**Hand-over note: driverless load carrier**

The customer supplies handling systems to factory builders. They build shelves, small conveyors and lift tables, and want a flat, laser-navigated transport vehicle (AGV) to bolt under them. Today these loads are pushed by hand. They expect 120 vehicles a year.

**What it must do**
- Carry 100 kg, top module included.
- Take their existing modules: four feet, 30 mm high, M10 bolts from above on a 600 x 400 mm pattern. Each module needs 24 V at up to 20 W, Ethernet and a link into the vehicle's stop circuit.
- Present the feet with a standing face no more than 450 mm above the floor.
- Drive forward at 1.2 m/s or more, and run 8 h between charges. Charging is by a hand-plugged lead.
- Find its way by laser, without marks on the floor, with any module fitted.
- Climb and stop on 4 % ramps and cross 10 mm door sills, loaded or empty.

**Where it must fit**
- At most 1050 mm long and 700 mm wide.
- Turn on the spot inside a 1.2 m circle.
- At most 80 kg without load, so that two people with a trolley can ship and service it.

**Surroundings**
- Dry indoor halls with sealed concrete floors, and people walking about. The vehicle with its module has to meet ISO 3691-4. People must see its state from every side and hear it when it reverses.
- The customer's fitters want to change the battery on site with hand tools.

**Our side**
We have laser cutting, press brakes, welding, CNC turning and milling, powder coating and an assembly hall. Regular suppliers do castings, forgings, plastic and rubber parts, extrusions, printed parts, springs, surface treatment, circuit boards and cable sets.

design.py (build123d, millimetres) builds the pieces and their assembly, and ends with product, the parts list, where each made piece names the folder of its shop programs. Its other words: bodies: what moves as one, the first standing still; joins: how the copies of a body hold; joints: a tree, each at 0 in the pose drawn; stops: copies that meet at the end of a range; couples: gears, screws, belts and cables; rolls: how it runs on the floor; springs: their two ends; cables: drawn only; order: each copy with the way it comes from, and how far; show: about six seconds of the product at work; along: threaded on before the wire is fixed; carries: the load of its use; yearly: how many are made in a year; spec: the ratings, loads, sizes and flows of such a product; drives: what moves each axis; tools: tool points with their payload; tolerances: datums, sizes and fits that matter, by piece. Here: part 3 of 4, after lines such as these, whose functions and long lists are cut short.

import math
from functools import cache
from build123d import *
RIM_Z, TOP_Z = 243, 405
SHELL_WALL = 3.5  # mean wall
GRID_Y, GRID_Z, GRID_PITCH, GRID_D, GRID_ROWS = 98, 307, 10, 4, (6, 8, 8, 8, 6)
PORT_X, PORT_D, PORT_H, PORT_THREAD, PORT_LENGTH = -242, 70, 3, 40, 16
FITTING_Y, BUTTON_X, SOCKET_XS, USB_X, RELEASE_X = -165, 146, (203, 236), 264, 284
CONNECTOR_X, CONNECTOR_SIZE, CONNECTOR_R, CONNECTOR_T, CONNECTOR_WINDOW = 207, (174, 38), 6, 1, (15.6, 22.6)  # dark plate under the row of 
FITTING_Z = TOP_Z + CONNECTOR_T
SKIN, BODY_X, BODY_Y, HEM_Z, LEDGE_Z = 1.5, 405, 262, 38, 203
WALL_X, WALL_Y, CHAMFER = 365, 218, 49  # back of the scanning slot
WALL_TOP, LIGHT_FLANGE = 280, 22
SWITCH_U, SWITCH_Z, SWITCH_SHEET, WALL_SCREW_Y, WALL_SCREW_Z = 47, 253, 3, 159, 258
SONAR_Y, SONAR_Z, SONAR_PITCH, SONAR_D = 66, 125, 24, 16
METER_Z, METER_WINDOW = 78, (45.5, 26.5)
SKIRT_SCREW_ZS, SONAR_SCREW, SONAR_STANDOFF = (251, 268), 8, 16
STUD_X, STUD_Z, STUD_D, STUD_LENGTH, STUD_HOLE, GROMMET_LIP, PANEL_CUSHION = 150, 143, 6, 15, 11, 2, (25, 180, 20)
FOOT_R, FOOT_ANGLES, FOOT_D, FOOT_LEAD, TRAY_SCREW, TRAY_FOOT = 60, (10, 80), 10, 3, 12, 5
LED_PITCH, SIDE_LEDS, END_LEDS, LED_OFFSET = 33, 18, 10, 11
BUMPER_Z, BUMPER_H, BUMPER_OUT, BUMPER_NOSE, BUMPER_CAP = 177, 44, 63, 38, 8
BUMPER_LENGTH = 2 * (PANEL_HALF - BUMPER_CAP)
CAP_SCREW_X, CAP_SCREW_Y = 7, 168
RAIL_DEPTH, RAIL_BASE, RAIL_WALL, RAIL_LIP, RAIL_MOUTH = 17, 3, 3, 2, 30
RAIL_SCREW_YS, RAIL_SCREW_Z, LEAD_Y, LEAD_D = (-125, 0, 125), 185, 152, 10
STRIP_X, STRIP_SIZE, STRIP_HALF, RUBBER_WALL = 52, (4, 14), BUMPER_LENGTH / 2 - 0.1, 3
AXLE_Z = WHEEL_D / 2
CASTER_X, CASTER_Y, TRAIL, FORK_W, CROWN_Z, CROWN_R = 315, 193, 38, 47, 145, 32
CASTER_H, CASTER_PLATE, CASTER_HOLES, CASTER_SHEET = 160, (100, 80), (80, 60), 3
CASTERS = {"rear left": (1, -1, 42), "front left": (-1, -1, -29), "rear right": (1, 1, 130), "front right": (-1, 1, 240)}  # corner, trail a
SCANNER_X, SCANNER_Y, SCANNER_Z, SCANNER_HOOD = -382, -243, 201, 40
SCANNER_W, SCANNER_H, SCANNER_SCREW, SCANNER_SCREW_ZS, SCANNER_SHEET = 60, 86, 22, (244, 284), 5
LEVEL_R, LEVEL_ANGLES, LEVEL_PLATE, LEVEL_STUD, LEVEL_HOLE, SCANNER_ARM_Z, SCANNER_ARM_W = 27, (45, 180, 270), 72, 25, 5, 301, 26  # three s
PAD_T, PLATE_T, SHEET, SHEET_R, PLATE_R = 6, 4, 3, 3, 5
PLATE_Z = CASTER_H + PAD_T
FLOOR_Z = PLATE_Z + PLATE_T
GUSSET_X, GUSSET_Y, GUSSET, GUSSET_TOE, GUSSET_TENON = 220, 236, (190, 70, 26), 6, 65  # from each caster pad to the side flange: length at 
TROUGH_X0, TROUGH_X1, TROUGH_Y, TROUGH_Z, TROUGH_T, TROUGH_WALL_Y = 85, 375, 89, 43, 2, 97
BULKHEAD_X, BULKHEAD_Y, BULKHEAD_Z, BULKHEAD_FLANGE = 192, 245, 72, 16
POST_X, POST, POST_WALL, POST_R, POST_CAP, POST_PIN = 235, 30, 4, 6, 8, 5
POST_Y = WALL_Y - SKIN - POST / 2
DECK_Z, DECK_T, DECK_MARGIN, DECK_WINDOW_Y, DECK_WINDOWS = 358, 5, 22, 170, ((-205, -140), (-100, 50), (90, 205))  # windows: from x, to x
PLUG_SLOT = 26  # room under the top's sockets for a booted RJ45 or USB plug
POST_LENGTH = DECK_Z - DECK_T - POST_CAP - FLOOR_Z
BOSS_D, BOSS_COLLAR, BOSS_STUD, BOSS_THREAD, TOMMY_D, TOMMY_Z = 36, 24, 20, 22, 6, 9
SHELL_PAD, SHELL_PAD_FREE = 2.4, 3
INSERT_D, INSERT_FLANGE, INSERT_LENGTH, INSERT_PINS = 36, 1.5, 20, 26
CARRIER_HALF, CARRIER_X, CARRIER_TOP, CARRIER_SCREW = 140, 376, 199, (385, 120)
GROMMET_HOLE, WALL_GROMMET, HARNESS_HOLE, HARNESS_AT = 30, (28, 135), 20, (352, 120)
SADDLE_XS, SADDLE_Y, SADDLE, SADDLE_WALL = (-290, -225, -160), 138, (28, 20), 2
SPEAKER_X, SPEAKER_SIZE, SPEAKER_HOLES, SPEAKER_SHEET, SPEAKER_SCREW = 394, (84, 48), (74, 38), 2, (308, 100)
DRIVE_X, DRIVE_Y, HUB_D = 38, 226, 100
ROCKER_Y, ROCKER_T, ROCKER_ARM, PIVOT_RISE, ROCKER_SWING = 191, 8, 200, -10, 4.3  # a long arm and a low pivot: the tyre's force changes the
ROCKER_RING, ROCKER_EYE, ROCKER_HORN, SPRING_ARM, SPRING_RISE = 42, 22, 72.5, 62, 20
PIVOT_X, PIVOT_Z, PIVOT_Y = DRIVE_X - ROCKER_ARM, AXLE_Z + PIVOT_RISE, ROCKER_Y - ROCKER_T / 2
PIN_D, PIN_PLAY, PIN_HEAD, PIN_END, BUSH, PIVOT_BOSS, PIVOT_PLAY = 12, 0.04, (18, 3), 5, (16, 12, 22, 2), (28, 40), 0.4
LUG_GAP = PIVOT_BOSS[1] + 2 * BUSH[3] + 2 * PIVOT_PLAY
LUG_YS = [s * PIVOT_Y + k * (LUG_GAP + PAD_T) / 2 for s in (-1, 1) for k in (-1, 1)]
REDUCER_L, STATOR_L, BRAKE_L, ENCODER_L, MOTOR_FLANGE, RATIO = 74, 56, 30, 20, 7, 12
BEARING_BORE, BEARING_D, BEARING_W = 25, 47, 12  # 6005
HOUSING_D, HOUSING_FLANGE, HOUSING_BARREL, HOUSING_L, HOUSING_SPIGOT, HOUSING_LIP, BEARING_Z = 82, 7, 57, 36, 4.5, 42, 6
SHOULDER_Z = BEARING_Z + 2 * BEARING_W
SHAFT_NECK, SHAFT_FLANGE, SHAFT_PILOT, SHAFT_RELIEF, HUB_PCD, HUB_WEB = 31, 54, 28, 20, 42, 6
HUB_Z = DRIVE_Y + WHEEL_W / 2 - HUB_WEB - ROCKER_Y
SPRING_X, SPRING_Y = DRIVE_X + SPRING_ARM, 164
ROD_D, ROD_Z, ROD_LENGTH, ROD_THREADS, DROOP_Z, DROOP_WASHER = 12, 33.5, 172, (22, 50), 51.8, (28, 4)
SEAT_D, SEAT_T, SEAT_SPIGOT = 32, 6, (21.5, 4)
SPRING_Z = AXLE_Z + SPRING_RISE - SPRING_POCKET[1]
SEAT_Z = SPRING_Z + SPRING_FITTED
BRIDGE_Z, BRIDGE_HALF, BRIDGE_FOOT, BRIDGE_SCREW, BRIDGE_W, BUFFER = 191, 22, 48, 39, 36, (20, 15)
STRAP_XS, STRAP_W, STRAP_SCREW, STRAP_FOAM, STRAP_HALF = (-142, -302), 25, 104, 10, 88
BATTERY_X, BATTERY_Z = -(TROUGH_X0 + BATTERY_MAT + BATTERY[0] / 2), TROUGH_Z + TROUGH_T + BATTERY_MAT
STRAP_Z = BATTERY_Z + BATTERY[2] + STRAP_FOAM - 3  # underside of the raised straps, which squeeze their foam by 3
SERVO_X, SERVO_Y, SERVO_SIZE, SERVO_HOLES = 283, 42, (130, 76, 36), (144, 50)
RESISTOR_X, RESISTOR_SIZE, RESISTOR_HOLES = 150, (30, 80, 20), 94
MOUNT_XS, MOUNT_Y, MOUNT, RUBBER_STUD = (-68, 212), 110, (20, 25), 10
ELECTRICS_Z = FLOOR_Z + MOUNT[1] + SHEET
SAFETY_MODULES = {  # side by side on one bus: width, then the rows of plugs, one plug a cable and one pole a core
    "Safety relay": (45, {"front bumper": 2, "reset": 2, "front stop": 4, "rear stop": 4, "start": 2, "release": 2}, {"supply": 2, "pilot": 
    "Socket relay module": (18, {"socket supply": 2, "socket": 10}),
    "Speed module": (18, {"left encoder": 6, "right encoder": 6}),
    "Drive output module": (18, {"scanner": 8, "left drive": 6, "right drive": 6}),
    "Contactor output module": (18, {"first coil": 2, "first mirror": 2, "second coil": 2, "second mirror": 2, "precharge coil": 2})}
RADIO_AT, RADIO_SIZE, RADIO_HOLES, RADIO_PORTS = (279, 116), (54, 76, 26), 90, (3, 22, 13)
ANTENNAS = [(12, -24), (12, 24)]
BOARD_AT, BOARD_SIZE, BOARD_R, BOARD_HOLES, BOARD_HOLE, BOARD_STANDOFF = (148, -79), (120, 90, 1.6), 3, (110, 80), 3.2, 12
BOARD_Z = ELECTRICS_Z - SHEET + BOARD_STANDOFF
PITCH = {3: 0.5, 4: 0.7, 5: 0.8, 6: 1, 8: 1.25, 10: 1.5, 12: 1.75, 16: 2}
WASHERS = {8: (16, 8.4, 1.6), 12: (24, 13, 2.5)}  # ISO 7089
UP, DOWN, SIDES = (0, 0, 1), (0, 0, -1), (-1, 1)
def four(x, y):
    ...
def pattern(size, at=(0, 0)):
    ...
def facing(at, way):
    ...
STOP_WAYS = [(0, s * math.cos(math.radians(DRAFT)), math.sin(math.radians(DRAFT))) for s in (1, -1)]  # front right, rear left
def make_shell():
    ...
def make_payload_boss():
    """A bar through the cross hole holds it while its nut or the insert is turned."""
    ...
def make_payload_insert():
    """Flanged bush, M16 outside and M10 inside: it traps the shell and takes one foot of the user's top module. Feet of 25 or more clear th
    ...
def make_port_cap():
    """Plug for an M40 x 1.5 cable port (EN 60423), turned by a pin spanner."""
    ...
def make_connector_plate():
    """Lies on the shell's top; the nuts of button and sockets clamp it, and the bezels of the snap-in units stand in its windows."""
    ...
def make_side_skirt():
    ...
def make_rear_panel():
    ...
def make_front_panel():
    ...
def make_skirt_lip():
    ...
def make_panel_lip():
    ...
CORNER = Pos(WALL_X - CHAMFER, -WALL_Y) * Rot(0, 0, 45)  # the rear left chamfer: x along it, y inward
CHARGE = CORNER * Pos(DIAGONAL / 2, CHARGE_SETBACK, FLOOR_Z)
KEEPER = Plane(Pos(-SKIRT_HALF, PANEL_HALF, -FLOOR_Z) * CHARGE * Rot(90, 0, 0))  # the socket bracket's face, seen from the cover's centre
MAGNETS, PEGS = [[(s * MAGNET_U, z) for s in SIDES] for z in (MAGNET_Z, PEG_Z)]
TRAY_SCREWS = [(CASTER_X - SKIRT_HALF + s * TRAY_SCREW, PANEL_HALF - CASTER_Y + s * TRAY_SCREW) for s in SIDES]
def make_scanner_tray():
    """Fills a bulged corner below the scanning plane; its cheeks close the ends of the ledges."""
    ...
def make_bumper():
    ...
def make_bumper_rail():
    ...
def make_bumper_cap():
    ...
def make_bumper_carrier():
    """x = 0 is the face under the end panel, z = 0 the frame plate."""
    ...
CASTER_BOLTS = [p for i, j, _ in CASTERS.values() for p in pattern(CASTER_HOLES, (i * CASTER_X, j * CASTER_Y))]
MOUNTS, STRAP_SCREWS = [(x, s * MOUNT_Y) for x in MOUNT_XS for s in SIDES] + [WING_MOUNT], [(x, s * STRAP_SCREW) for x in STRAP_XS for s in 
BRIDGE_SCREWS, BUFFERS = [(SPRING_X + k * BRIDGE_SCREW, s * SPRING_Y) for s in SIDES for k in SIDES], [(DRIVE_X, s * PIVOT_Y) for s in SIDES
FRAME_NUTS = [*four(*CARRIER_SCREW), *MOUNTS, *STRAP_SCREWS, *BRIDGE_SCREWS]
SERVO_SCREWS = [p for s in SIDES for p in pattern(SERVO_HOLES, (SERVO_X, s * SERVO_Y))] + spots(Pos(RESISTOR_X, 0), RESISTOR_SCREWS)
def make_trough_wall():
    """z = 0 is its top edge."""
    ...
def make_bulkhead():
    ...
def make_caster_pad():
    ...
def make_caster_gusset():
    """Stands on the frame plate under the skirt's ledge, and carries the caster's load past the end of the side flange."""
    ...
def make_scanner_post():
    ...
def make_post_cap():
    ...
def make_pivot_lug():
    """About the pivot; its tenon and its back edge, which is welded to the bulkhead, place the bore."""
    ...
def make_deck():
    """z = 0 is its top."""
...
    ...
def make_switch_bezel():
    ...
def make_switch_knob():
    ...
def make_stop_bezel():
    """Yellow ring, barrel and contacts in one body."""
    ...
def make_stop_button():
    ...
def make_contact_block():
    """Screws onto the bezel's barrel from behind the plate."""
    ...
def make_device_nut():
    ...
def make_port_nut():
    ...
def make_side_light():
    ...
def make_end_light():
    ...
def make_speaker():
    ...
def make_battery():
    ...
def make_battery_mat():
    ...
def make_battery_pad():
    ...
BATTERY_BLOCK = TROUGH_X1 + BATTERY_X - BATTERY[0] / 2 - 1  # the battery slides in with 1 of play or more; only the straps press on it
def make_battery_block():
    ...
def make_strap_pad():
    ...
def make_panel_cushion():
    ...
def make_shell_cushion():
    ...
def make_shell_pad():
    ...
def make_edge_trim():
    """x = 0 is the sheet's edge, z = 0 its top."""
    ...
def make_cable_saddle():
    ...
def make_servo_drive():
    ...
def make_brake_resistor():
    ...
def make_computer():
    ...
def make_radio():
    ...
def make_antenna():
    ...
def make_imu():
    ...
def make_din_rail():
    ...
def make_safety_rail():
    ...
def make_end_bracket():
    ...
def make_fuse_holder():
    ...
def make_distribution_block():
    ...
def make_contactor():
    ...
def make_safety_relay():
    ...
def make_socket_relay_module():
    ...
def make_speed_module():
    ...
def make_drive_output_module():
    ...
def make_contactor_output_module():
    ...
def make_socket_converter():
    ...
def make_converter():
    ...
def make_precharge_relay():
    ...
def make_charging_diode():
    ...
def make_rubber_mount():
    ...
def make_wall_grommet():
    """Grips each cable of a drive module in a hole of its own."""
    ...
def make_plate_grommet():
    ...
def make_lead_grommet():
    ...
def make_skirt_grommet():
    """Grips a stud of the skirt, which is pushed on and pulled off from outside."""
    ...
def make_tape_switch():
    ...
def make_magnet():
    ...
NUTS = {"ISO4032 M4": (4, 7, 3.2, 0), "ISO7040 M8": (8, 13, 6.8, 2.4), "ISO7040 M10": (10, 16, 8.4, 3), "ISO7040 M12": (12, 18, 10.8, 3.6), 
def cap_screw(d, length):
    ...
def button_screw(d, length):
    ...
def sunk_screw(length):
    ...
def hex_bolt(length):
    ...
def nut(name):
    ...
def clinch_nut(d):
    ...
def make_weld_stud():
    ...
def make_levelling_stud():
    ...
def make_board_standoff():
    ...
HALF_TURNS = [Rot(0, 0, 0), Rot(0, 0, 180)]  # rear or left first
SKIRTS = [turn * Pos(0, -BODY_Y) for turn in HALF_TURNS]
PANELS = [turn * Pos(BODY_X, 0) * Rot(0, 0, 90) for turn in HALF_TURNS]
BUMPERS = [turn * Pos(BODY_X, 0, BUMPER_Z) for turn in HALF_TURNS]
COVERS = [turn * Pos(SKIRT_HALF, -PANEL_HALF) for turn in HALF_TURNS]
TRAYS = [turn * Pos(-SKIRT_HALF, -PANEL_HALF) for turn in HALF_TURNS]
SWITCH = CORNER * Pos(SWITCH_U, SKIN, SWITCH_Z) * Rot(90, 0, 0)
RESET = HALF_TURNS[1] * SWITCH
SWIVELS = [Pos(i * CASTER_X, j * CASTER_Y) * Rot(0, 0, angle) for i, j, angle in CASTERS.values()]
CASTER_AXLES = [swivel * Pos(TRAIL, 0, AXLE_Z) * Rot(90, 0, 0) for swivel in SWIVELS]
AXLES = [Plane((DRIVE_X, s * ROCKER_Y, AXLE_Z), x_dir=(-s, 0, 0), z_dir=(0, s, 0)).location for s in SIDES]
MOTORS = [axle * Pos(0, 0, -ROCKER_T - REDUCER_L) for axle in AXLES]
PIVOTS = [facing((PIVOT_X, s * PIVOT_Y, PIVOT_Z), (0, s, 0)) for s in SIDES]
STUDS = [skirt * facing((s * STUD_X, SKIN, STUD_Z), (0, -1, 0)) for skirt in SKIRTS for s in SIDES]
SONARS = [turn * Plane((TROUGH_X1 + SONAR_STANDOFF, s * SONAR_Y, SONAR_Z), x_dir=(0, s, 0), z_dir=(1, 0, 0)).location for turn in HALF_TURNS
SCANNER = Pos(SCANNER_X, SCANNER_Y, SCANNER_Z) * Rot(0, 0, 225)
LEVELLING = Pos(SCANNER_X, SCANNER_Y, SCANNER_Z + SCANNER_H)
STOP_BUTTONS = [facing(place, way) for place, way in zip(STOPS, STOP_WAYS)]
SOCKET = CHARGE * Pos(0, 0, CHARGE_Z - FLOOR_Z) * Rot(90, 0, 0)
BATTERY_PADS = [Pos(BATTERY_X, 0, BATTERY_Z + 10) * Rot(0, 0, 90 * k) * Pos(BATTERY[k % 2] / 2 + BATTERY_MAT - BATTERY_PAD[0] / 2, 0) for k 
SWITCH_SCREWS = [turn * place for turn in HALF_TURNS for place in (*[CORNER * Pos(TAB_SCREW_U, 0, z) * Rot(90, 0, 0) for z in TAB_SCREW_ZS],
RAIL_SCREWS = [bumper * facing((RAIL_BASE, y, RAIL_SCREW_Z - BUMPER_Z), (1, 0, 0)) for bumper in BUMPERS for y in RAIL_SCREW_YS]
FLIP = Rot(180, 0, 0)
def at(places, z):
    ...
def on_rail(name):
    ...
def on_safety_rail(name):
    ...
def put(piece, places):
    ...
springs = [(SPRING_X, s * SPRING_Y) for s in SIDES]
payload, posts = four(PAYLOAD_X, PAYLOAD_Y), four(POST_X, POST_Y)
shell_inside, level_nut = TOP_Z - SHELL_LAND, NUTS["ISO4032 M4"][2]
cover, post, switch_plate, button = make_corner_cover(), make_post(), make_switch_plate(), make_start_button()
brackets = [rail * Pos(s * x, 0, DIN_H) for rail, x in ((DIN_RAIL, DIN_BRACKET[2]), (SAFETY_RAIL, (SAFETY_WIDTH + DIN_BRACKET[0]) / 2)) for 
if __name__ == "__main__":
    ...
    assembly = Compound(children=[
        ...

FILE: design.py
        *put(make_trough_wall(), [turn * Pos(x, 0, PLATE_Z) for turn in HALF_TURNS for x in (TROUGH_X0 - TROUGH_T, TROUGH_X1)]),  # Trough wall
        *put(make_bulkhead(), [turn * Pos(BULKHEAD_X, s * (BULKHEAD_Y + TROUGH_Y) / 2, PLATE_Z) for turn in HALF_TURNS for s in SIDES]),  # Bulkhead
        *put(make_caster_pad(), [Pos(i * CASTER_X, j * CASTER_Y, CASTER_H) for i, j, _ in CASTERS.values()]),  # Caster pad
        *put(make_caster_gusset(), at(four(GUSSET_X, GUSSET_Y), FLOOR_Z)),  # Caster gusset
        *put(make_pivot_lug(), [Pos(PIVOT_X, y, PIVOT_Z) for y in LUG_YS]),  # Pivot lug
        Pos(*posts[0], FLOOR_Z) * make_scanner_post(),  # Scanner post-1
        *put(post, [Pos(x, y, FLOOR_Z) * HALF_TURNS[y > 0] for x, y in posts[1:]]),  # Post
        *put(make_post_cap(), at(posts, FLOOR_Z + POST_LENGTH)),  # Post cap
        *put(make_caster_plate(), [Pos(i * CASTER_X, j * CASTER_Y) for i, j, _ in CASTERS.values()]),  # Caster plate
        *put(make_caster_fork(), SWIVELS),  # Caster fork
        *put(make_caster_wheel(), CASTER_AXLES),  # Caster wheel
        *put(make_axle_sleeve(), [axle * Pos(0, 0, CASTER_SHEET - FORK_W / 2) for axle in CASTER_AXLES]),  # Axle sleeve
        *put(hex_bolt(60), [axle * FLIP * Pos(0, 0, FORK_W / 2) for axle in CASTER_AXLES]),  # Axle bolt
        *put(nut("ISO7040 M8"), [axle * Pos(0, 0, FORK_W / 2) for axle in CASTER_AXLES]),  # Axle nut
        *put(ring(*WASHERS[8]), at(CASTER_BOLTS, FLOOR_Z)),  # Caster washer
        *put(hex_bolt(25), at(CASTER_BOLTS, FLOOR_Z + WASHERS[8][2])),  # Caster bolt
        *put(nut("ISO7040 M8"), [p * FLIP for p in at(CASTER_BOLTS, CASTER_H - CASTER_SHEET)]),  # Caster nut
        *put(make_rocker(), [Pos(DRIVE_X, s * PIVOT_Y, AXLE_Z) * Rot(90, 0, 0) for s in SIDES]),  # Rocker
        *put(make_pivot_boss(), PIVOTS),  # Pivot boss
        *put(make_spring_lug(), [p * turn for p, turn in zip(at(springs, AXLE_Z + SPRING_RISE), HALF_TURNS[::-1])]),  # Spring lug
        *put(make_pivot_bush(), [p * end * Pos(0, 0, PIVOT_BOSS[1] / 2) for p in PIVOTS for end in (Pos(), FLIP)]),  # Pivot bush
        *put(make_pivot_pin(), [p * FLIP * Pos(0, 0, LUG_GAP / 2 + PAD_T) for p in PIVOTS]),  # Pivot pin
        *put(make_pin_clip(), [Plane((PIVOT_X, s * (PIVOT_Y - LUG_GAP / 2 - PAD_T + PIN_GRIP), PIVOT_Z), x_dir=UP, z_dir=(0, s, 0)).location for s in SIDES]),  # Pin clip
        *put(make_bearing_housing(), AXLES),  # Bearing housing
        *put(make_outer_ring(), [axle * Pos(0, 0, BEARING_Z + k * BEARING_W) for axle in AXLES for k in range(2)]),  # Bearing outer ring
        *put(make_inner_ring(), [axle * Pos(0, 0, BEARING_Z + k * BEARING_W) for axle in AXLES for k in range(2)]),  # Bearing inner ring

        *put(make_bore_circlip(), [axle * Pos(0, 0, SHOULDER_Z) for axle in AXLES]),  # Bore circlip
        *put(make_wheel_shaft(), AXLES),  # Wheel shaft
        *put(make_shaft_circlip(), [axle * Pos(0, 0, BEARING_Z - 1.2) for axle in AXLES]),  # Shaft circlip
        *put(make_reducer(), [axle * Pos(0, 0, -ROCKER_T) for axle in AXLES]),  # Reducer
        *put(make_reducer_output(), [axle * Pos(0, 0, -ROCKER_T) for axle in AXLES]),  # Reducer output
        *put(make_reducer_input(), [axle * Pos(0, 0, -ROCKER_T) for axle in AXLES]),  # Reducer input
        *put(cap_screw(5, 25), [axle * p for axle in AXLES for p in at(MOTOR_SCREWS, HOUSING_FLANGE)]),  # Housing screw with thread lock
        *put(make_motor_stator(), MOTORS),  # Motor stator
        *put(make_motor_rotor(), MOTORS),  # Motor rotor
        *put(make_motor_brake(), [motor * Pos(0, 0, -STATOR_L) for motor in MOTORS]),  # Motor brake
        *put(make_motor_encoder(), [motor * Pos(0, 0, -STATOR_L - BRAKE_L) for motor in MOTORS]),  # Motor encoder
        *put(cap_screw(5, 16), [motor * p * FLIP for motor in MOTORS for p in at(MOTOR_SCREWS, -MOTOR_FLANGE)]),  # Motor screw with thread lock
        *put(make_wheel_hub(), [axle * Pos(0, 0, DRIVE_Y - ROCKER_Y) for axle in AXLES]),  # Wheel hub
        *put(make_tread(), [axle * Pos(0, 0, DRIVE_Y - ROCKER_Y) for axle in AXLES]),  # Tread
        *put(button_screw(5, 12), [axle * p for axle in AXLES for p in at(HUB_SCREWS, HUB_Z + HUB_WEB)]),  # Hub screw with thread lock
        *put(make_buffer(), at(BUFFERS, PLATE_Z)),  # Rubber buffer
        *put(make_spring_rod(), at(springs, ROD_Z)),  # Spring rod
        *put(make_droop_washer(), at(springs, DROOP_Z)),  # Droop washer
        *put(ring(*WASHERS[12]), at(springs, DROOP_Z - WASHERS[12][2])),  # Rod washer
        *put(nut("ISO7040 M12"), [p * FLIP for p in at(springs, DROOP_Z - WASHERS[12][2])]),  # Droop nut
        *put(make_spring(), at(springs, SPRING_Z)),  # Spring
        *put(make_spring_seat(), at(springs, SEAT_Z)),  # Spring seat
        *put(nut("ISO4035 M12"), [Pos(*p, z) for p in springs for z in (SEAT_Z + SEAT_T, BRIDGE_Z - NUTS["ISO4035 M12"][2], BRIDGE_Z + SHEET)]),  # Rod nut
        *put(make_spring_bridge(), at(springs, FLOOR_Z)),  # Spring bridge
        *put(cap_screw(6, 12), at(BRIDGE_SCREWS, FLOOR_Z + SHEET)),  # Bridge screw with thread lock
        *put(make_wall_grommet(), [Plane((TROUGH_X0, s * WALL_GROMMET[0], WALL_GROMMET[1]), x_dir=(0, s, 0), z_dir=(-1, 0, 0)).location for s in SIDES]),  # Wall grommet
        *put(make_plate_grommet(), [p * FLIP for p in at(four(*HARNESS_AT), FLOOR_Z)]),  # Plate grommet
        *put(make_cable_saddle(), at([(x, s * SADDLE_Y) for x in SADDLE_XS for s in SIDES], FLOOR_Z)),  # Cable saddle
        *put(make_servo_drive(), [Pos(SERVO_X, s * SERVO_Y, TROUGH_Z + TROUGH_T) for s in SIDES]),  # Servo drive
        Pos(RESISTOR_X, 0, TROUGH_Z + TROUGH_T) * make_brake_resistor(),  # Braking resistor-1
        *put(button_screw(4, 6), at(SERVO_SCREWS, TROUGH_Z + TROUGH_T + 2)),  # Servo drive screw with thread lock
        Pos(BATTERY_X, 0, TROUGH_Z + TROUGH_T) * make_battery_mat(),  # Battery mat-1
        *put(make_battery_pad(), BATTERY_PADS),  # Battery pad
        Pos(BATTERY_BLOCK / 2 - TROUGH_X1, 0, BATTERY_Z + 10) * make_battery_block(),  # Battery block-1
        Pos(BATTERY_X, 0, BATTERY_Z) * make_battery(),  # Battery-1
        *put(make_strap_pad(), [Pos(x, 0, STRAP_Z) * FLIP for x in STRAP_XS]),  # Strap pad
        *put(make_battery_strap(), [Pos(x, 0, FLOOR_Z) for x in STRAP_XS]),  # Battery strap
        *put(cap_screw(6, 12), at(STRAP_SCREWS, FLOOR_Z + SHEET)),  # Strap screw
        *put(make_sonar_standoff(), [sonar * Pos(0, k * SONAR_SCREW, -SONAR_STANDOFF) for sonar in SONARS for k in SIDES]),  # Sonar standoff
        *put(make_sonar(), SONARS),  # Ultrasonic sensor
        *put(make_sonar_mesh(), [sonar * Pos(k * SONAR_PITCH / 2, 0, 11.5) for sonar in SONARS for k in SIDES]),  # Transducer mesh
        *put(button_screw(3, 6), [sonar * Pos(0, k * SONAR_SCREW, 1.6) for sonar in SONARS for k in SIDES]),  # Sonar screw
        *put(make_bumper_carrier(), [turn * Pos(BODY_X - SKIN, 0, FLOOR_Z) for turn in HALF_TURNS]),  # Bumper carrier
        *put(clinch_nut(5), [screw * FLIP * Pos(0, 0, RAIL_BASE + SKIN + SHEET) for screw in RAIL_SCREWS]),  # Carrier clinch nut
        *put(cap_screw(6, 12), at(four(*CARRIER_SCREW), FLOOR_Z + SHEET)),  # Carrier screw
        *put(make_socket_bracket(), [turn * CHARGE for turn in HALF_TURNS]),  # Socket bracket
        SOCKET * make_charging_socket(),  # Charging socket-1
        SOCKET * FLIP * Pos(0, 0, SHEET) * make_device_nut(),  # Charging socket nut-1
        *put(make_rubber_mount(), at(MOUNTS, FLOOR_Z)),  # Rubber mount
        Pos(0, 0, ELECTRICS_Z) * make_electronics_plate(),  # Electronics plate-1
        *put(cap_screw(6, 10), at(MOUNTS, ELECTRICS_Z)),  # Mount screw
        *put(clinch_nut(4), [p * FLIP for p in at(CLINCH_NUTS, ELECTRICS_Z - SHEET)]),  # Clinch nut
        *put(make_board_standoff(), at(BOARD_POSTS, ELECTRICS_Z - SHEET)),  # Board standoff
        DIN_RAIL * make_din_rail(),  # Mounting rail-1
        SAFETY_RAIL * make_safety_rail(),  # Safety relay rail-1
        *put(button_screw(4, 8), at(RAIL_NUTS, ELECTRICS_Z + 1) + at(CLINCH_NUTS[len(RAIL_NUTS):], ELECTRICS_Z + 2)),  # Unit screw with thread lock
        *put(make_fuse_holder(), on_rail("Fuse holder")),  # Fuse holder
        *put(make_distribution_block(), on_rail("Distribution block")),  # Distribution block
        *put(make_contactor(), on_rail("Contactor")),  # Contactor
        on_safety_rail("Safety relay") * make_safety_relay(),  # Safety relay-1
        on_safety_rail("Socket relay module") * make_socket_relay_module(),  # Socket relay module-1
        on_safety_rail("Speed module") * make_speed_module(),  # Speed module-1
        on_safety_rail("Drive output module") * make_drive_output_module(),  # Drive output module-1
        on_safety_rail("Contactor output module") * make_contactor_output_module(),  # Contactor output module-1
        *put(make_socket_converter(), on_rail("Socket converter")),  # Socket converter
        *put(make_converter(), on_rail("Converter")[:1]),  # Converter 24 V
        *put(make_converter(), on_rail("Converter")[1:]),  # Converter 12 V
        *put(make_precharge_relay(), on_rail("Precharge relay")),  # Precharge relay
        *put(make_charging_diode(), on_rail("Charging diode")),  # Charging diode
        *put(make_end_bracket(), brackets),  # End bracket
        COMPUTER * make_computer(),  # Computer-1
        RADIO * make_radio(),  # Radio-1
        *put(make_antenna(), [RADIO * p for p in at(ANTENNAS, RADIO_SIZE[2])]),  # Antenna
        IMU * make_imu(),  # Inertial sensor-1
        BOARD * make_control_board(),  # Control board-1
        *put(button_screw(3, 6), at(BOARD_POSTS, BOARD_Z + BOARD_SIZE[2])),  # Board screw
        SCANNER * make_scanner(),  # Laser scanner-1
        LEVELLING * make_levelling_plate(),  # Levelling plate-1
        *put(make_levelling_stud(), [LEVELLING * p for p in at(LEVEL_STUDS, 0)]),  # Levelling stud
        *put(nut("ISO4032 M4"), [Pos(SCANNER_X, SCANNER_Y) * p for z in (SCANNER_ARM_Z - level_nut, SCANNER_ARM_Z + SCANNER_SHEET) for p in at(LEVEL_STUDS, z)]),  # Levelling nut with thread lock
        *put(cap_screw(3, 8), [LEVELLING * p for p in at(SCANNER_SCREWS, SHEET)]),  # Scanner screw
        Pos(SCANNER_X, SCANNER_Y, SCANNER_ARM_Z) * make_scanner_bracket(),  # Scanner bracket-1
        *put(sunk_screw(10), [facing((-POST_X - POST / 2 - SCANNER_SHEET, -POST_Y, z), (-1, 0, 0)) for z in SCANNER_SCREW_ZS]),  # Scanner bracket screw
        *put(make_scanner_tray(), TRAYS),  # Scanner tray
        *put(button_screw(4, 10), [tray * Pos(-x, y, FLOOR_Z + TRAY_FOOT) for tray in TRAYS for x, y in TRAY_SCREWS]),  # Tray screw
        *put(make_side_skirt(), SKIRTS),  # Side skirt
        *put(make_skirt_lip(), SKIRTS),  # Skirt lip
        *put(make_weld_stud(), STUDS),  # Skirt stud
        *put(make_skirt_grommet(), [stud * FLIP * Pos(0, 0, GROMMET_LIP) for stud in STUDS]),  # Skirt grommet
        *put(make_side_light(), [skirt * Pos(0, BODY_Y - WALL_Y - LED_OFFSET, WALL_TOP - SKIN) for skirt in SKIRTS]),  # Side LED strip
        *put(button_screw(4, 8), [skirt * Pos(s * POST_X, BODY_Y - WALL_Y, z) * Rot(90, 0, 0) for skirt in SKIRTS for s in SIDES for z in SKIRT_SCREW_ZS]),  # Skirt screw
        *put(make_panel_cushion(), [turn * Pos(TROUGH_X1 + TROUGH_T + PANEL_CUSHION[0] / 2, 0, TROUGH_Z - 1) for turn in HALF_TURNS]),  # Panel cushion
        PANELS[0] * make_rear_panel(),  # Rear panel-1
        PANELS[1] * make_front_panel(),  # Front panel-1
        *put(make_panel_lip(), PANELS),  # Panel lip
        *put(make_end_light(), [panel * Pos(0, BODY_X - WALL_X - LED_OFFSET, WALL_TOP - SKIN) for panel in PANELS]),  # End LED strip
        PANELS[0] * Pos(0, 0, METER_Z) * Rot(90, 0, 0) * make_meter(),  # Battery meter-1
        CORNER * switch_plate,  # Switch plate-1
        HALF_TURNS[1] * CORNER * switch_plate,  # Corner plate-1
        *put(clinch_nut(4), [screw * FLIP * Pos(0, 0, SKIN + SWITCH_SHEET) for screw in SWITCH_SCREWS]),  # Switch plate clinch nut
        *put(button_screw(4, 8), SWITCH_SCREWS),  # Switch plate screw with thread lock
        SWITCH * make_switch_bezel(),  # Main switch-1
        SWITCH * Rot(0, 0, -25) * make_switch_knob(),  # Main switch knob-1
        SWITCH * Pos(0, 0, -SWITCH_SHEET) * make_contact_block(),  # Main switch block-1
        RESET * button,  # Reset button-1
        RESET * FLIP * Pos(0, 0, SWITCH_SHEET) * make_device_nut(),  # Reset button nut-1
        *put(make_bumper_rail(), BUMPERS),  # Bumper rail
        *put(button_screw(5, 10), RAIL_SCREWS),  # Rail screw
        *put(make_lead_grommet(), [bumper * facing((RAIL_BASE, LEAD_Y, 0), (-1, 0, 0)) for bumper in BUMPERS]),  # Lead grommet
        *put(make_bumper(), BUMPERS),  # Bumper
        *put(make_tape_switch(), [bumper * Pos(STRIP_X, 0) for bumper in BUMPERS]),  # Bumper switch
        *put(make_bumper_cap(), [bumper * end * Pos(0, BUMPER_LENGTH / 2) for bumper in BUMPERS for end in (Pos(), FLIP)]),  # Bumper cap
        *put(cap_screw(3, 8), [bumper * side * Pos(CAP_SCREW_X, s * CAP_SCREW_Y, BUMPER_H / 2) for bumper in BUMPERS for side in (Pos(), FLIP) for s in SIDES]),  # Bumper cap screw
        Pos(0, 0, DECK_Z) * make_deck(),  # Deck-1
        *put(cap_screw(8, 16), at(posts, DECK_Z)),  # Deck screw
        *put(make_payload_boss(), at(payload, DECK_Z)),  # Payload boss
        *put(nut("ISO7040 M10"), [p * FLIP for p in at(payload, DECK_Z - DECK_T)]),  # Boss nut
        *put(make_shell_pad(), at(payload, shell_inside - SHELL_PAD)),  # Shell pad
        *put(make_shell_cushion(), [Pos((before[1] + after[0]) / 2, 0, DECK_Z) for before, after in zip(DECK_WINDOWS, DECK_WINDOWS[1:])]),  # Shell cushion
        Pos(SOCKET_XS[1] + 8, FITTING_Y + PLUG_SLOT / 2, DECK_Z) * Rot(0, 0, 90) * make_edge_trim(),  # Edge trim-1
        Pos(SPEAKER_X, 0, DECK_Z) * make_speaker_bracket(),  # Speaker bracket-1
        *put(clinch_nut(3), [facing((SPEAKER_X, y, z), (1, 0, 0)) for y, z in SPEAKER_SCREWS]),  # Speaker clinch nut
        *put(button_screw(5, 8), at([(SPEAKER_SCREW[0], s * SPEAKER_SCREW[1]) for s in SIDES], DECK_Z + SPEAKER_SHEET)),  # Speaker bracket screw
        *put(make_speaker(), [Plane.YZ.offset(SPEAKER_X - SPEAKER_SHEET).location * Pos(s * GRID_Y, GRID_Z + 3) for s in SIDES]),  # Speaker
        *put(button_screw(3, 6), [facing((SPEAKER_X - SPEAKER_SHEET - 2, y, z), (-1, 0, 0)) for y, z in SPEAKER_SCREWS]),  # Speaker screw
        Pos(0, 0, RIM_Z) * make_shell(),  # Shell-1
        *put(make_payload_insert(), at(payload, TOP_Z)),  # Payload insert
        Pos(PORT_X, 0, TOP_Z) * make_port_cap(),  # Port cap-1
        Pos(PORT_X, 0, shell_inside) * FLIP * make_port_nut(),  # Port nut-1
        Pos(CONNECTOR_X, FITTING_Y, TOP_Z) * make_connector_plate(),  # Connector plate-1
        Pos(BUTTON_X, FITTING_Y, FITTING_Z) * button,  # Start button-1
        *put(make_capped_socket(), [Pos(x, FITTING_Y, FITTING_Z) for x in SOCKET_XS]),  # Capped socket
        *put(make_stop_bezel(), STOP_BUTTONS),  # Stop button bezel
        *put(make_stop_button(), STOP_BUTTONS),  # Emergency stop button
        *put(make_device_nut(), [Pos(x, FITTING_Y, shell_inside) * FLIP for x in (BUTTON_X, *SOCKET_XS)] + [stop * FLIP * Pos(0, 0, SHELL_WALL) for stop in STOP_BUTTONS]),  # Device nut
        Pos(USB_X, FITTING_Y, TOP_Z) * make_service_socket(),  # Service socket-1
        Pos(RELEASE_X, FITTING_Y, TOP_Z) * make_release_switch(),  # Brake release switch-1
        COVERS[0] * cover,  # Charging cover-1
        COVERS[1] * cover,  # Corner cover-1
        *put(make_magnet(), [c * KEEPER.location * p for c in COVERS for p in at(MAGNETS, 0)]),  # Magnet
    ])


# ---------------------------------------------------------------- product

def copies(name, *numbers):
    return [f"{name}-{k}" for k in numbers]


def every(name, count, first=1):
    return copies(name, *range(first, first + count))


def made(folder, material, finish, **more):
    return {"folder": folder, "material": material, "finish": finish, **more}


def bought(name, finish, grams, **more):
    return {"bought": name, "finish": finish, "grams": grams, **more}


def thread(male, d, start, end, pitch=None, places=((0, 0),)):
    return [{"male": male, "d": d, "pitch": pitch or PITCH[d], "from": [x, y, start], "to": [x, y, end]} for x, y in places]


def step(names, way=None, travel=40):
    return {"put": [names] if isinstance(names, str) else names, **({"from": list(way), "travel": travel} if way else {})}


def group(name, steps, way, travel):
    return [{"group": name, "steps": steps}, step("@" + name, way, travel)]


def toward(place, way):
    return [round(v, 6) for v in (place * Pos(*way)).position - place.position]


def joined(kind, first, second):
    """Pairs each copy of the first list with one of the second; if the second is shorter, its copies each take an equal run of the first."""
    return [[a, second[k * len(second) // len(first)], kind] for k, a in enumerate(first)]


STEEL, THIN_STEEL, ALUMINIUM, BAR = "mild steel S235", "steel DC01", "aluminium 6061-T6", "free-cutting steel 11SMnPb30"
WHITE, BLACK, ZINC, RUBBER, DARK, GREY = "#f0eeee paint", "#18181a paint", "zinc steel", "black rubber", "black plastic", "light grey plastic"
CASTER = "swivel castor 125 mm, plate 100 x 80, double ball race, 100 kg"
REDUCER = "planetary reducer, 60 mm flange, two stages, 12:1, 30 N m, with output lip seal and keyed input hub"
MOTOR = "brushless servo motor, 60 mm flange, 48 V 200 W, 0.64 N m, 3000 rpm, with 0.64 N m spring brake and 2500-line encoder"
SONAR = "ultrasonic distance sensor 40 kHz, 5 V 15 mA"
MAIN_SWITCH, STOP = "rotary main switch 22 mm, 48 V 32 A", "emergency stop button 22 mm with 40 mm mushroom head and yellow ring, latching, two NC contacts 24 V 2 A"
# Of the screws that have no nylon-insert nut, those named so are set with medium thread lock; the payload inserts, which touch the ABS shell, have a dry nylon patch instead.
SCREWS = {"ISO4017 M8x60": ["Axle bolt"], "ISO4017 M8x25": ["Caster bolt"], "ISO7040 M8": ["Axle nut", "Caster nut"], "ISO7040 M10": ["Boss nut"],
          "ISO7040 M12": ["Droop nut"], "ISO4035 M12": ["Rod nut"], "ISO7089 M8": ["Caster washer"], "ISO7089 M12": ["Rod washer"],
          "ISO4762 M8x16": ["Deck screw"], "ISO4762 M6x12": ["Bridge screw with thread lock", "Strap screw", "Carrier screw"], "ISO4762 M6x10": ["Mount screw"],
          "ISO4762 M5x25": ["Housing screw with thread lock"], "ISO4762 M5x16": ["Motor screw with thread lock"], "ISO4762 M3x8": ["Scanner screw"],
          "ISO10642 M4x10": ["Scanner bracket screw"], "STUD M4x25": ["Levelling stud"], "ISO4032 M4": ["Levelling nut with thread lock"],
          "ISO7380 M5x12": ["Hub screw with thread lock"], "ISO7380 M5x10": ["Rail screw"], "ISO7380 M5x8": ["Speaker bracket screw"], "ISO7380 M4x10": ["Tray screw"],
          "ISO7380 M4x8": ["Unit screw with thread lock", "Skirt screw", "Switch plate screw with thread lock"], "ISO7380 M4x6": ["Servo drive screw with thread lock"],
          "ISO7380 M3x6": ["Sonar screw", "Board screw", "Speaker screw"], "STANDOFF M3x12": ["Board standoff"], "STANDOFF M3x16": ["Sonar standoff"],
          "CLINCH M3": ["Speaker clinch nut"], "CLINCH M4": ["Clinch nut", "Trough clinch nut", "Switch plate clinch nut"], "CLINCH M5": ["Carrier clinch nut"], "CLINCH M6": ["Frame clinch nut"],
          "DIN6799 9": ["Pin clip"], "MAGNET 10x3": ["Magnet"], "BEARING 6005": ["Bearing outer ring", "Bearing inner ring"]}

pieces = {
    **{name: made(name.lower().replace(" ", "_"), STEEL, BLACK) for name in (
        "Frame plate", "Trough", "Trough wall", "Bulkhead", "Caster pad", "Caster gusset", "Pivot lug", "Scanner post", "Post", "Post cap", "Rocker", "Pivot boss", "Spring lug", "Spring bridge",
        "Battery strap", "Bumper carrier", "Socket bracket", "Scanner bracket", "Levelling plate")},
    **{name: made(name.lower().replace(" ", "_"), THIN_STEEL, WHITE) for name in ("Side skirt", "Skirt lip", "Rear panel", "Front panel", "Panel lip")},
    "Switch plate": made("switch_plate", THIN_STEEL, "#b9b48c paint"),
    "Corner plate": made("switch_plate", THIN_STEEL, WHITE),
    "Speaker bracket": made("speaker_bracket", THIN_STEEL, BLACK),
    "Shell": made("shell", "ABS", WHITE),
    "Charging cover": made("corner_cover", "PA12", "#d9c27a paint"),
    "Corner cover": made("corner_cover", "PA12", WHITE),
    "Scanner tray": made("scanner_tray", "PA12", WHITE),
    "Bumper": made("bumper", "rubber EPDM", RUBBER),
    "Bumper rail": made("bumper_rail", "aluminium 6063-T6", "black anodised aluminium"),
    "Bumper cap": made("bumper_cap", "rubber EPDM", RUBBER),
    "Deck": made("deck", ALUMINIUM, "aluminium"),
    "Electronics plate": made("electronics_plate", "aluminium 5052-H32", "aluminium"),
    "Connector plate": made("connector_plate", "aluminium 5052-H32", "black anodised aluminium"),
    "Control board": made("control_board", "FR4", "green plastic"),
    "Payload boss": made("payload_boss", BAR, ZINC, threads=thread(False, 16, TOP_Z - DECK_Z, TOP_Z - DECK_Z - BOSS_THREAD)),
    "Payload insert": made("payload_insert", "stainless steel 303", "stainless steel", threads=thread(True, 16, -3, -INSERT_LENGTH)),
    "Port cap": made("port_cap", "brass C360", "brass", threads=thread(True, PORT_THREAD, -3, -PORT_LENGTH, 1.5)),
    "Pivot pin": made("pivot_pin", "steel C45", "blackened steel"),
    "Spring rod": made("spring_rod", BAR, ZINC, threads=thread(True, ROD_D, 0, ROD_THREADS[0]) + thread(True, ROD_D, ROD_LENGTH, ROD_LENGTH - ROD_THREADS[1])),
    "Spring seat": made("spring_seat", BAR, ZINC, threads=thread(False, ROD_D, SEAT_T, -SEAT_SPIGOT[1])),
    "Spring": made("spring", "spring steel", "blackened steel"),
    "Bearing housing": made("bearing_housing", ALUMINIUM, "aluminium"),
    "Wheel shaft": made("wheel_shaft", "steel C45", "blackened steel"),
    "Wheel hub": made("wheel_hub", ALUMINIUM, "aluminium"),
    "Tread": made("tread", "TPU", "#b8772e plastic"),
    **{name: {"bought": standard} for standard, names in SCREWS.items() for name in names},
    "Bumper cap screw": {"bought": "ISO4762 M3x8", "finish": "blackened steel"},
    "Caster plate": bought(CASTER, ZINC, 260, material="steel"),
    "Caster fork": bought(CASTER, ZINC, 330, material="steel"),
    "Caster wheel": bought("castor wheel 125 x 32, grey rubber tread, sealed ball bearings, 100 kg", "#66666c plastic", 320, material="PP"),
    "Axle sleeve": bought("castor axle sleeve 12 x 8 x 41", ZINC, 20, material="steel"),
    "Pivot bush": bought("flanged bush 12 x 16 x 14, oiled sintered bronze", "bronze", 11, material="sintered bronze"),
    "Bore circlip": bought("circlip DIN 472 47 x 1.75", "blackened steel", 6, material="spring steel", flexible=True),
    "Shaft circlip": bought("circlip DIN 471 25 x 1.2", "blackened steel", 2, material="spring steel", flexible=True),
    "Reducer": bought(REDUCER, "aluminium", 700, threads=thread(False, 5, 0, -12, places=MOTOR_SCREWS) + thread(False, 5, -REDUCER_L, 12 - REDUCER_L, places=MOTOR_SCREWS)),
    "Reducer output": bought(REDUCER, "steel", 300),
    "Reducer input": bought(REDUCER, "steel", 120),
    "Motor stator": bought(MOTOR, BLACK, 700),
    "Motor rotor": bought(MOTOR, "steel", 280),
    "Motor brake": bought(MOTOR, "dark grey paint", 380),
    "Motor encoder": bought(MOTOR, DARK, 80),
    "Rubber buffer": bought("rubber buffer 20 x 15 with M6 stud", RUBBER, 12, material="rubber NR", threads=thread(True, 6, 0, RUBBER_STUD)),
    "Droop washer": bought("rubber washer 11.5 x 28 x 4", RUBBER, 2, material="rubber NR"),
    "Wall grommet": bought("split three-cable grommet for a 30 mm hole", RUBBER, 5, material="rubber EPDM"),
    "Plate grommet": bought("cable grommet for a 20 mm hole", RUBBER, 2, material="rubber EPDM"),
    "Lead grommet": bought("cable grommet for a 10 mm hole", RUBBER, 0.5, material="rubber EPDM"),
    "Skirt grommet": bought("panel grommet for an 11 mm hole and a 6 mm pin", RUBBER, 1, material="rubber EPDM"),
    "Servo drive": bought("servo drive 48 V, 5 A lasting, 8 A peak, CANopen, with two-channel STO, quick-stop input, encoder output, chopper and a brake output with its own 24 V supply", "dark grey paint", 400),
    "Braking resistor": bought("aluminium-housed braking resistor 10 ohm 50 W", "aluminium", 110),
    "Battery mat": bought("self-adhesive rubber mat 2 mm", RUBBER, 110, material="rubber EPDM"),
    "Battery": bought("LiFePO4 battery 48 V 30 Ah, with protection board (BMS) and thermistor, 40 A", "#24549c plastic", 13500),
    "Battery pad": bought("self-adhesive felt pad 140 x 50 x 1.5", RUBBER, 3, material="felt"),
    "Battery block": bought("self-adhesive hard foam pad 140 x 50 x 17", RUBBER, 15, material="foam"),
    "Strap pad": bought("self-adhesive foam tape 25 x 10", RUBBER, 5, material="foam"),
    "Panel cushion": bought("self-adhesive hard foam strip 25 x 20", RUBBER, 12, material="foam"),
    "Shell cushion": bought("self-adhesive hard foam strip 30 x 40", RUBBER, 45, material="foam"),
    "Shell pad": bought("rubber washer 24 x 36 x 3", RUBBER, 2, material="rubber EPDM"),
    "Edge trim": bought("self-adhesive rubber edge trim for 5 mm sheet", RUBBER, 3, material="rubber EPDM"),
    "Cable saddle": bought("self-adhesive cable saddle 28 x 18, latching", GREY, 4, material="PA6"),
    "Skirt stud": bought("plain weld stud ISO 13918 UT 6 x 15", "steel", 3, material="steel"),
    "Ultrasonic sensor": bought(SONAR, "#77797c plastic", 9),
    "Transducer mesh": bought(SONAR, DARK, 0.1),
    "Charging socket": bought("charging socket 22 mm, keyed, two poles 60 V 15 A and two pilot contacts", "chrome", 25, threads=thread(True, 22, 0, -11, 1)),
    **{name: bought("panel nut M22 x 1", "chrome", 5, material="brass", threads=thread(False, 22, 0, 4, 1)) for name in ("Charging socket nut", "Reset button nut", "Device nut")},
    "Rubber mount": bought("rubber mount 20 x 25, M6 stud and M6 thread", RUBBER, 20, material="rubber NR", threads=thread(True, 6, 0, -RUBBER_STUD) + thread(False, 6, MOUNT[1], MOUNT[1] - 9)),
    "Mounting rail": bought("DIN rail 35 x 7.5, EN 60715", ZINC, 110, material="steel"),
    "Safety relay rail": bought("DIN rail 35 x 7.5, EN 60715, 140 long", ZINC, 40, material="steel"),
    "End bracket": bought("snap-on end bracket for DIN rail", GREY, 8, material="PA6"),
    "Fuse holder": bought("DIN rail fuse holder with 10 x 38 fuse, 60 V DC (30 A main, 6 A logic, 15 A charging)", GREY, 60),
    "Distribution block": bought("DIN rail distribution terminal block 80 A", "#8f9499 plastic", 70),

    "Contactor": bought("DIN rail contactor 60 V DC 40 A, coil 24 V 3 W with suppressor, NC mirror contact", GREY, 220),
    "Precharge relay": bought("DIN rail precharge relay 60 V DC with 22 ohm resistor, coil 24 V", GREY, 80),
    "Charging diode": bought("DIN rail blocking diode module (ideal diode) 60 V 20 A", GREY, 70),
    "Safety relay": bought("configurable modular safety relay, main module 24 V 4 W, 20 ms: 20 safe inputs (contacts, 8k2 edges), 4 safe outputs, CANopen; manual or automatic restart for each input",
                           "yellow plastic", 270),
    "Socket relay module": bought("safety relay module 24 V 1.5 W: 4 safe inputs, two force-guided contacts 24 V 6 A in series", "yellow plastic", 130),
    "Speed module": bought("safety speed module 24 V 1.5 W for two encoders: limited speed, direction, monitored ramp (SS1), standstill", "yellow plastic", 110),
    "Drive output module": bought("safety module 24 V 1.5 W: 4 safe inputs, 10 safe outputs 1 A", "yellow plastic", 120),
    "Contactor output module": bought("safety module 24 V 1 W: 4 safe inputs, 4 safe outputs 1 A", "yellow plastic", 110),
    "Socket converter": bought("DIN rail DC-DC converter 48 V to 24 V, 30 W, isolated, current-limited and short-circuit-proof", "dark grey plastic", 120),
    "Converter 24 V": bought("DIN rail DC-DC converter 48 V to 24 V, 60 W", "dark grey plastic", 215),
    "Converter 12 V": bought("DIN rail DC-DC converter 48 V to 12 V, 60 W", "dark grey plastic", 215),
    "Computer": bought("fanless navigation computer 12 V 20 W, with Ethernet, USB, RS-232 and audio amplifier", "dark grey paint", 800),
    "Radio": bought("dual-band wireless router 12 V 4 W", "#3a3d42 plastic", 150),
    "Antenna": bought("dual-band stub antenna with SMA screw plug", DARK, 10, threads=thread(False, 6, 0, 8, 0.7)),
    "Inertial sensor": bought("inertial sensor (IMU), USB 5 V", "#b03028 paint", 30),
    "Laser scanner": bought("2D laser scanner (lidar), 270 deg, 24 V 4 W, 80 ms, Ethernet, four switched protective fields to 4 m with two OSSD outputs", DARK, 250,
                            threads=thread(False, 3, SCANNER_H, SCANNER_H - 6, places=[(0, s * SCANNER_SCREW) for s in SIDES])),
    "Side LED strip": bought("self-adhesive RGB LED strip 12 V 4.3 W", "#20ff70 plastic", 14),
    "End LED strip": bought("self-adhesive RGB LED strip 12 V 2.4 W", "#20ff70 plastic", 8),
    "Battery meter": bought("battery meter 48 x 29, snap-in, 48 V 10 mA", "#10142a plastic", 20),
    "Main switch": bought(MAIN_SWITCH, "chrome", 20, threads=thread(True, 22, 0, -12, 1)),
    "Main switch knob": bought(MAIN_SWITCH, DARK, 5),
    "Main switch block": bought("contact block for the main switch, 48 V 32 A", DARK, 60, threads=thread(False, 22, 0, -11, 1)),
    "Stop button bezel": bought(STOP, "yellow plastic", 30, threads=thread(True, 22, 0, -16, 1)),
    "Emergency stop button": bought(STOP, "red plastic", 15),
    "Bumper switch": bought("tape switch 14 x 4 for safety edges, 24 V, with 8k2 end resistor", "yellow plastic", 25),
    "Speaker": bought("oval speaker 8 ohm 3 W", DARK, 60),
    "Port nut": bought("locknut M40 x 1.5", GREY, 8, material="PA6", threads=thread(False, PORT_THREAD, 0, 6, 1.5)),
    **{name: bought("metal push button 22 mm, 24 V 2 A", "chrome", 30, threads=thread(True, 22, 0, -16, 1)) for name in ("Start button", "Reset button")},
    "Capped socket": bought("panel socket 22 mm with screw cap (Ethernet; ten poles 24 V 1 A for top modules, whose cap bridges the stop loop)", DARK, 20, threads=thread(True, 22, 0, -16, 1)),
    "Service socket": bought("snap-in USB panel socket 5 V", DARK, 8),
    "Brake release switch": bought("snap-in rocker switch 24 V 6 A, spring return (on only while held)", "#1c1c34 plastic", 5)}
pieces["Radio"]["threads"] = thread(True, 6, RADIO_SIZE[2], RADIO_SIZE[2] + 7, 0.7, ANTENNAS)

# At the wheel, from the drive's 5 A and 8 A. The brake gives 7.7 N m, 123 N at the tyre: less than it grips at a friction of 0.6, and too little to lift the empty carrier's casters.
RATED_TORQUE, PEAK_TORQUE = 7.2, 11.5
bodies, joints, couples, stops, spring_ends, drives = {"frame": ["Frame plate-1"]}, [], [], [], [], []
drive_steps, caster_steps = [], []
for k, (side, s) in enumerate(zip(("left", "right"), SIDES), 1):
    one = lambda *names: [f"{name}-{k}" for name in names]
    some = lambda name, count: every(name, count, count * (k - 1) + 1)
    rocker, wheel, rotor, out, inward = f"{side} rocker", f"{side} wheel", f"{side} rotor", (0, s, 0), (0, -s, 0)
    bodies[rocker] = [*one("Rocker", "Pivot boss", "Spring lug", "Bearing housing", "Bore circlip", "Reducer", "Motor stator", "Motor brake", "Motor encoder"), *some("Pivot bush", 2),
                      *some("Bearing outer ring", 2), *some("Housing screw with thread lock", 4), *some("Motor screw with thread lock", 4)]
    bodies[wheel] = [*one("Wheel hub", "Tread", "Wheel shaft", "Shaft circlip", "Reducer output"), *some("Bearing inner ring", 2), *some("Hub screw with thread lock", 6)]
    bodies[rotor] = one("Motor rotor", "Reducer input")
    # Below 0 the rocker droops: the wheel gets there only where the floor dips.
    joints += [{"name": rocker, "type": "hinge", "on": "frame", "moves": rocker, "at": [PIVOT_X, s * PIVOT_Y, PIVOT_Z], "axis": [0, -1, 0], "range": [-ROCKER_SWING, ROCKER_SWING]},
               {"name": wheel, "type": "hinge", "on": rocker, "moves": wheel, "at": [DRIVE_X, s * DRIVE_Y, AXLE_Z], "axis": [0, 1, 0]},
               {"name": rotor, "type": "hinge", "on": rocker, "moves": rotor, "at": [DRIVE_X, s * (ROCKER_Y - ROCKER_T - REDUCER_L), AXLE_Z], "axis": [0, 1, 0]}]
    couples.append({"follows": rotor, "drive": wheel, "ratio": RATIO, "between": one("Reducer input", "Reducer output"), "unit": True})
    stops += [{"joint": rocker, "at": ROCKER_SWING, "between": one("Rocker", "Rubber buffer")}, {"joint": rocker, "at": -ROCKER_SWING, "between": one("Spring lug", "Droop washer")}]
    spring_ends.append({"copy": f"Spring-{k}", "from": [rocker, [SPRING_X, s * SPRING_Y, SPRING_Z]], "to": ["frame", [SPRING_X, s * SPRING_Y, SEAT_Z]]})
    drives.append({"joint": wheel, "by": one("Motor stator", "Motor rotor"), "rated": RATED_TORQUE, "peak": PEAK_TORQUE, "speed": 3000 * 6 / RATIO, "brake": True})
    bearings = [step([outer, inner], out) for outer, inner in zip(some("Bearing outer ring", 2), some("Bearing inner ring", 2))]
    drive_steps += group(f"{side} drive module", [
        step(one("Rocker")), step(one("Pivot boss"), inward), step(one("Spring lug"), inward),
        step(some("Pivot bush", 2)[0], out, 20), step(some("Pivot bush", 2)[1], inward, 20),
        # A sleeve through the housing's lip backs the inner rings while the shaft is pressed in.
        *group(f"{side} wheel bearing", [step(one("Bearing housing")), *bearings, step(one("Bore circlip"), out, 10), step(one("Wheel shaft"), out), step(one("Shaft circlip"), inward, 15)], out, 10),
        # The reducer finds its place by its shaft; its screws are tightened while the wheel shaft is turned.
        step(one("Reducer", "Reducer output", "Reducer input"), inward, 45), step(some("Housing screw with thread lock", 4), out, 30),
        step(one("Motor stator", "Motor rotor", "Motor brake", "Motor encoder"), inward), step(some("Motor screw with thread lock", 4), inward, 20),
        *group(f"{side} drive wheel", [step(one("Wheel hub")), {"put": one("Tread"), "in_place": "poured"}], out, 40), step(some("Hub screw with thread lock", 6), out, 15)], DOWN, 130)
    drive_steps += [step(one("Pivot pin"), inward, 63), step(one("Pin clip"), DOWN, 20),
                    *group(f"{side} spring rod", [step(one("Spring rod")), step(one("Droop washer"), DOWN, 30), step(one("Rod washer"), DOWN, 25), step(one("Droop nut"), DOWN, 20)], DOWN, 170), step(one("Spring"), UP, 130), step(one("Spring seat"), UP, 50),
                    step(some("Rod nut", 3)[0], UP), step(some("Rod nut", 3)[1], UP), step(one("Spring bridge"), UP), step(some("Bridge screw with thread lock", 2), UP, 15), step(some("Rod nut", 3)[2], UP, 15)]

for k, (corner, swivel, axle) in enumerate(zip(CASTERS, SWIVELS, CASTER_AXLES), 1):
    fork, wheel, across = f"{corner} swivel", f"{corner} caster wheel", toward(axle, UP)
    bodies[fork] = [f"{name}-{k}" for name in ("Caster fork", "Axle sleeve", "Axle bolt", "Axle nut")]
    bodies[wheel] = [f"Caster wheel-{k}"]
    joints += [{"name": fork, "type": "hinge", "on": "frame", "moves": fork, "at": [swivel.position.X, swivel.position.Y, CROWN_Z], "axis": UP},
               {"name": wheel, "type": "hinge", "on": fork, "moves": wheel, "at": list(axle.position), "axis": [-v for v in across]}]
    caster_steps += group(f"{corner} caster", [
        step([f"Caster plate-{k}", f"Caster fork-{k}"]), *group(f"{corner} wheel", [step(f"Caster wheel-{k}"), step(f"Axle sleeve-{k}", across, 45)], DOWN, 100),
        step(f"Axle bolt-{k}", [-v for v in across], 65), step(f"Axle nut-{k}", across, 20)], DOWN, 60)
    for n, bolt in enumerate(pattern(CASTER_HOLES), 4 * k - 3):
        beside = Vector(bolt).dot(Vector(across))
        caster_steps.append({"put": [f"Caster nut-{n}"], "path": [list(Vector(across) * (math.copysign(55, beside) - beside)), [0, 0, -CASTER_H]]})
    caster_steps += [step(every("Caster washer", 4, 4 * k - 3), UP, 10), step(every("Caster bolt", 4, 4 * k - 3), UP, 30)]

panel_steps = []
for k, (s, panel) in enumerate(((1, "Rear panel-1"), (-1, "Front panel-1")), 1):
    some = lambda name, count: every(name, count, count * (k - 1) + 1)
    out, side, corner, plate = (s, 0, 0), (0, -s, 0), toward(SWITCH, (0, 0, s)), "Switch plate-1" if s > 0 else "Corner plate-1"
    panel_steps += [
        step(f"Panel cushion-{k}", out, 10), *[step([f"Ultrasonic sensor-{n}", *every("Transducer mesh", 2, 2 * n - 1)], out, 20) for n in (2 * k - 1, 2 * k)], step(some("Sonar screw", 4), out, 15),
        step(some("Skirt grommet", 2), side, 10),
        *group(f"skirt {k}", [step(f"Side skirt-{k}"), step(f"Skirt lip-{k}", DOWN, 130), step(some("Skirt stud", 2), (0, s, 0), 10), step(f"Side LED strip-{k}", side, 20)], side, 80),
        step(some("Skirt screw", 4), side, 15),
        *group(f"end panel {k}", [step(panel), step(f"Panel lip-{k}", DOWN, 120), step(f"End LED strip-{k}", out, 20), *([step("Battery meter-1", out, 25)] if s > 0 else [])], out, 80),
        step(f"Bumper rail-{k}", out), step(some("Rail screw", 3), out, 20), step(f"Lead grommet-{k}", out, 20),
        *group(f"bumper {k}", [step(f"Bumper-{k}"), step(f"Bumper switch-{k}", side, 360)], side, 360),
        step(some("Bumper cap", 2)[0], (0, s, 0), 20), step(some("Bumper cap", 2)[1], side, 20), step(some("Bumper cap screw", 4)[:2], UP, 12), step(some("Bumper cap screw", 4)[2:], DOWN, 12),
        *group(f"switch plate {k}", [step(plate), step(some("Switch plate clinch nut", 3)[:2], [-v for v in corner], 5), step(some("Switch plate clinch nut", 3)[2], (-s, 0, 0), 5)], UP, 60),
        step(some("Switch plate screw with thread lock", 3)[:2], corner, 10), step(some("Switch plate screw with thread lock", 3)[2], out, 10)]

RAIL_DEVICES = [*every("Fuse holder", 3), *every("Distribution block", 2), *every("Contactor", 2), "Socket converter-1", "Converter 24 V-1", "Converter 12 V-1", "Precharge relay-1", "Charging diode-1",
                *every("End bracket", 2)]
SAFETY_DEVICES = [*[f"{name}-1" for name in SAFETY_MODULES], *every("End bracket", 2, 3)]
POSTS, OUTWARD = ["Scanner post-1", *every("Post", 3)], toward(SWITCH, UP)
INWARD = [-v for v in OUTWARD]
ENDS = ((1, (-1, 0, 0)), (2, (1, 0, 0)))  # rear and front: number, way inward
order = [
    # Up to the post caps this is the weldment: its nuts and standoffs are clinched first, and it is reamed, tapped and coated before anything else goes on.
    # Tenons place the sheet pieces; the fixture's pins place pads, posts and caps, and a mandrel with a spacer holds each pair of lugs in line.
    step("Frame plate-1"), step(every("Frame clinch nut", len(FRAME_NUTS)), DOWN, 5), step(every("Frame clinch nut", 2, len(FRAME_NUTS) + 1), UP, 5), step(every("Caster pad", 4), DOWN),
    *group("drive trough", [step("Trough-1"), step(every("Trough clinch nut", len(SERVO_SCREWS)), DOWN, 5)], DOWN, 40), step("Trough-2", DOWN), step(copies("Trough wall", 1, 3), DOWN, 130),
    *[s for k, inward in ENDS for s in group(f"sonar wall {k}", [step(f"Trough wall-{2 * k}"), step(every("Sonar standoff", 4, 4 * k - 3), inward, 20)], DOWN, 130)],
    step(every("Bulkhead", 4), DOWN, 100), step(every("Pivot lug", 4), DOWN, 110), step([*POSTS, *every("Socket bracket", 2), *every("Caster gusset", 4)], UP), step(every("Post cap", 4), UP),
    *caster_steps, step(every("Rubber buffer", 2), DOWN, 15), step(every("Wall grommet", 2), (1, 0, 0), 10), step(every("Plate grommet", 4) + every("Cable saddle", 6), UP, 10), *drive_steps,
    step([*every("Servo drive", 2), "Braking resistor-1"], UP, 140), step(every("Servo drive screw with thread lock", len(SERVO_SCREWS)), UP, 10), step("Battery mat-1", UP, 140),
    *[{"put": [f"Battery pad-{k}"], "path": [toward(place, (-5, 0, 0)), [0, 0, 140]]} for k, place in enumerate(BATTERY_PADS, 1)],
    {"put": ["Battery block-1"], "path": [[5, 0, 0], [0, 0, 140]]}, step("Battery-1", UP, 140),
    *[s for k in (1, 2) for s in group(f"strap {k}", [step(f"Battery strap-{k}"), step(f"Strap pad-{k}", DOWN, 10)], UP, 30)], step(every("Strap screw", 4), UP, 15),
    *[s for k, inward in ENDS for s in group(f"carrier {k}", [step(f"Bumper carrier-{k}"), step(every("Carrier clinch nut", 3, 3 * k - 2), inward, 5)], UP, 40)], step(every("Carrier screw", 4), UP, 15),
    step("Charging socket-1", OUTWARD, 20), step("Charging socket nut-1", INWARD, 15), step(every("Rubber mount", len(MOUNTS)), UP, 15),
    *group("electronics", [
        step("Electronics plate-1"), step(every("Clinch nut", len(CLINCH_NUTS)), DOWN, 5), step(every("Board standoff", len(BOARD_POSTS)), DOWN, 15),
        step(["Mounting rail-1", "Safety relay rail-1", "Computer-1", "Radio-1", "Inertial sensor-1"], UP), step(every("Unit screw with thread lock", len(CLINCH_NUTS)), UP, 12), step(RAIL_DEVICES, UP, 15),
        *[step(device, UP, 15) for device in SAFETY_DEVICES], step(every("Antenna", 2), UP, 15), step("Control board-1", UP), step(every("Board screw", len(BOARD_POSTS)), UP, 10)], UP, 170), step(every("Mount screw", len(MOUNTS)), UP, 15),
    step(every("Scanner tray", 2), UP, 60), step(every("Tray screw", 4), UP, 10),
    step("Scanner bracket-1", UP, 120), step(every("Scanner bracket screw", 2), (-1, 0, 0), 12),
    {"group": "scanner", "steps": [step("Levelling plate-1"), step(every("Levelling stud", 3), DOWN, 30), step("Laser scanner-1", DOWN, 10), step(every("Scanner screw", 2), UP, 10),
                                   step(every("Levelling nut with thread lock", 3), UP, 20)]},
    {"put": ["@scanner"], "path": [[0, 0, -13], [-100, -100, 0]]}, step(every("Levelling nut with thread lock", 3, 4), UP, 10),
    *panel_steps, step(["Main switch-1", "Main switch knob-1"], OUTWARD, 20), step("Main switch block-1", INWARD, 15),
    step("Reset button-1", INWARD, 30), step("Reset button nut-1", OUTWARD, 25),
    *group("deck", [
        step("Deck-1"), step(every("Payload boss", 4), UP, 25), step(every("Boss nut", 4), DOWN, 20), step(every("Shell pad", 4) + every("Shell cushion", 2), UP, 10), step("Edge trim-1", (0, -1, 0), 12),
        *group("speakers", [step("Speaker bracket-1"), step(every("Speaker clinch nut", 8), (1, 0, 0), 5), step(every("Speaker", 2), (-1, 0, 0), 10), step(every("Speaker screw", 8), (-1, 0, 0), 10)], (1, 0, 0), 60),
        step(every("Speaker bracket screw", 2), UP, 10)], UP, 90), step(every("Deck screw", 4), UP, 20),
    *group("shell", [
        step("Shell-1"), step("Connector plate-1", UP, 10), step(["Port cap-1", "Start button-1", *every("Capped socket", 2), "Service socket-1", "Brake release switch-1"], UP, 30),
        step(["Port nut-1", *every("Device nut", 3)], DOWN, 25), *[step([f"Stop button bezel-{k}", f"Emergency stop button-{k}"], way, 30) for k, way in enumerate(STOP_WAYS, 1)],
        *[step([f"Device nut-{k}"], [-v for v in way], 25) for k, way in enumerate(STOP_WAYS, 4)]], UP, 190), step(every("Payload insert", 4), UP, 20),
    *group("charging cover", [step("Charging cover-1"), step(copies("Magnet", 1, 2), INWARD, 15)], OUTWARD, 90),
    *group("corner cover", [step("Corner cover-1"), step(copies("Magnet", 3, 4), OUTWARD, 15)], INWARD, 90)]

FRAME, COVER_NAMES = ["Frame plate-1"], ["Charging cover-1", "Corner cover-1"]
joins = [
    # MIG fillet welds on frame and rockers, TIG stitches and stud welds behind the skirts
    *joined("weld", [*every("Caster pad", 4), *every("Caster gusset", 4), *every("Trough", 2), *every("Trough wall", 4), *every("Bulkhead", 4), *every("Pivot lug", 4), *POSTS, *every("Socket bracket", 2)], FRAME),
    *joined("weld", every("Trough wall", 4), every("Trough", 2)), *joined("weld", every("Bulkhead", 4), every("Trough", 2)),
    *joined("weld", every("Pivot lug", 4), copies("Bulkhead", 4, 3)), *joined("weld", every("Post cap", 4), POSTS),
    *joined("weld", every("Pivot boss", 2), every("Rocker", 2)), *joined("weld", every("Spring lug", 2), every("Rocker", 2)),
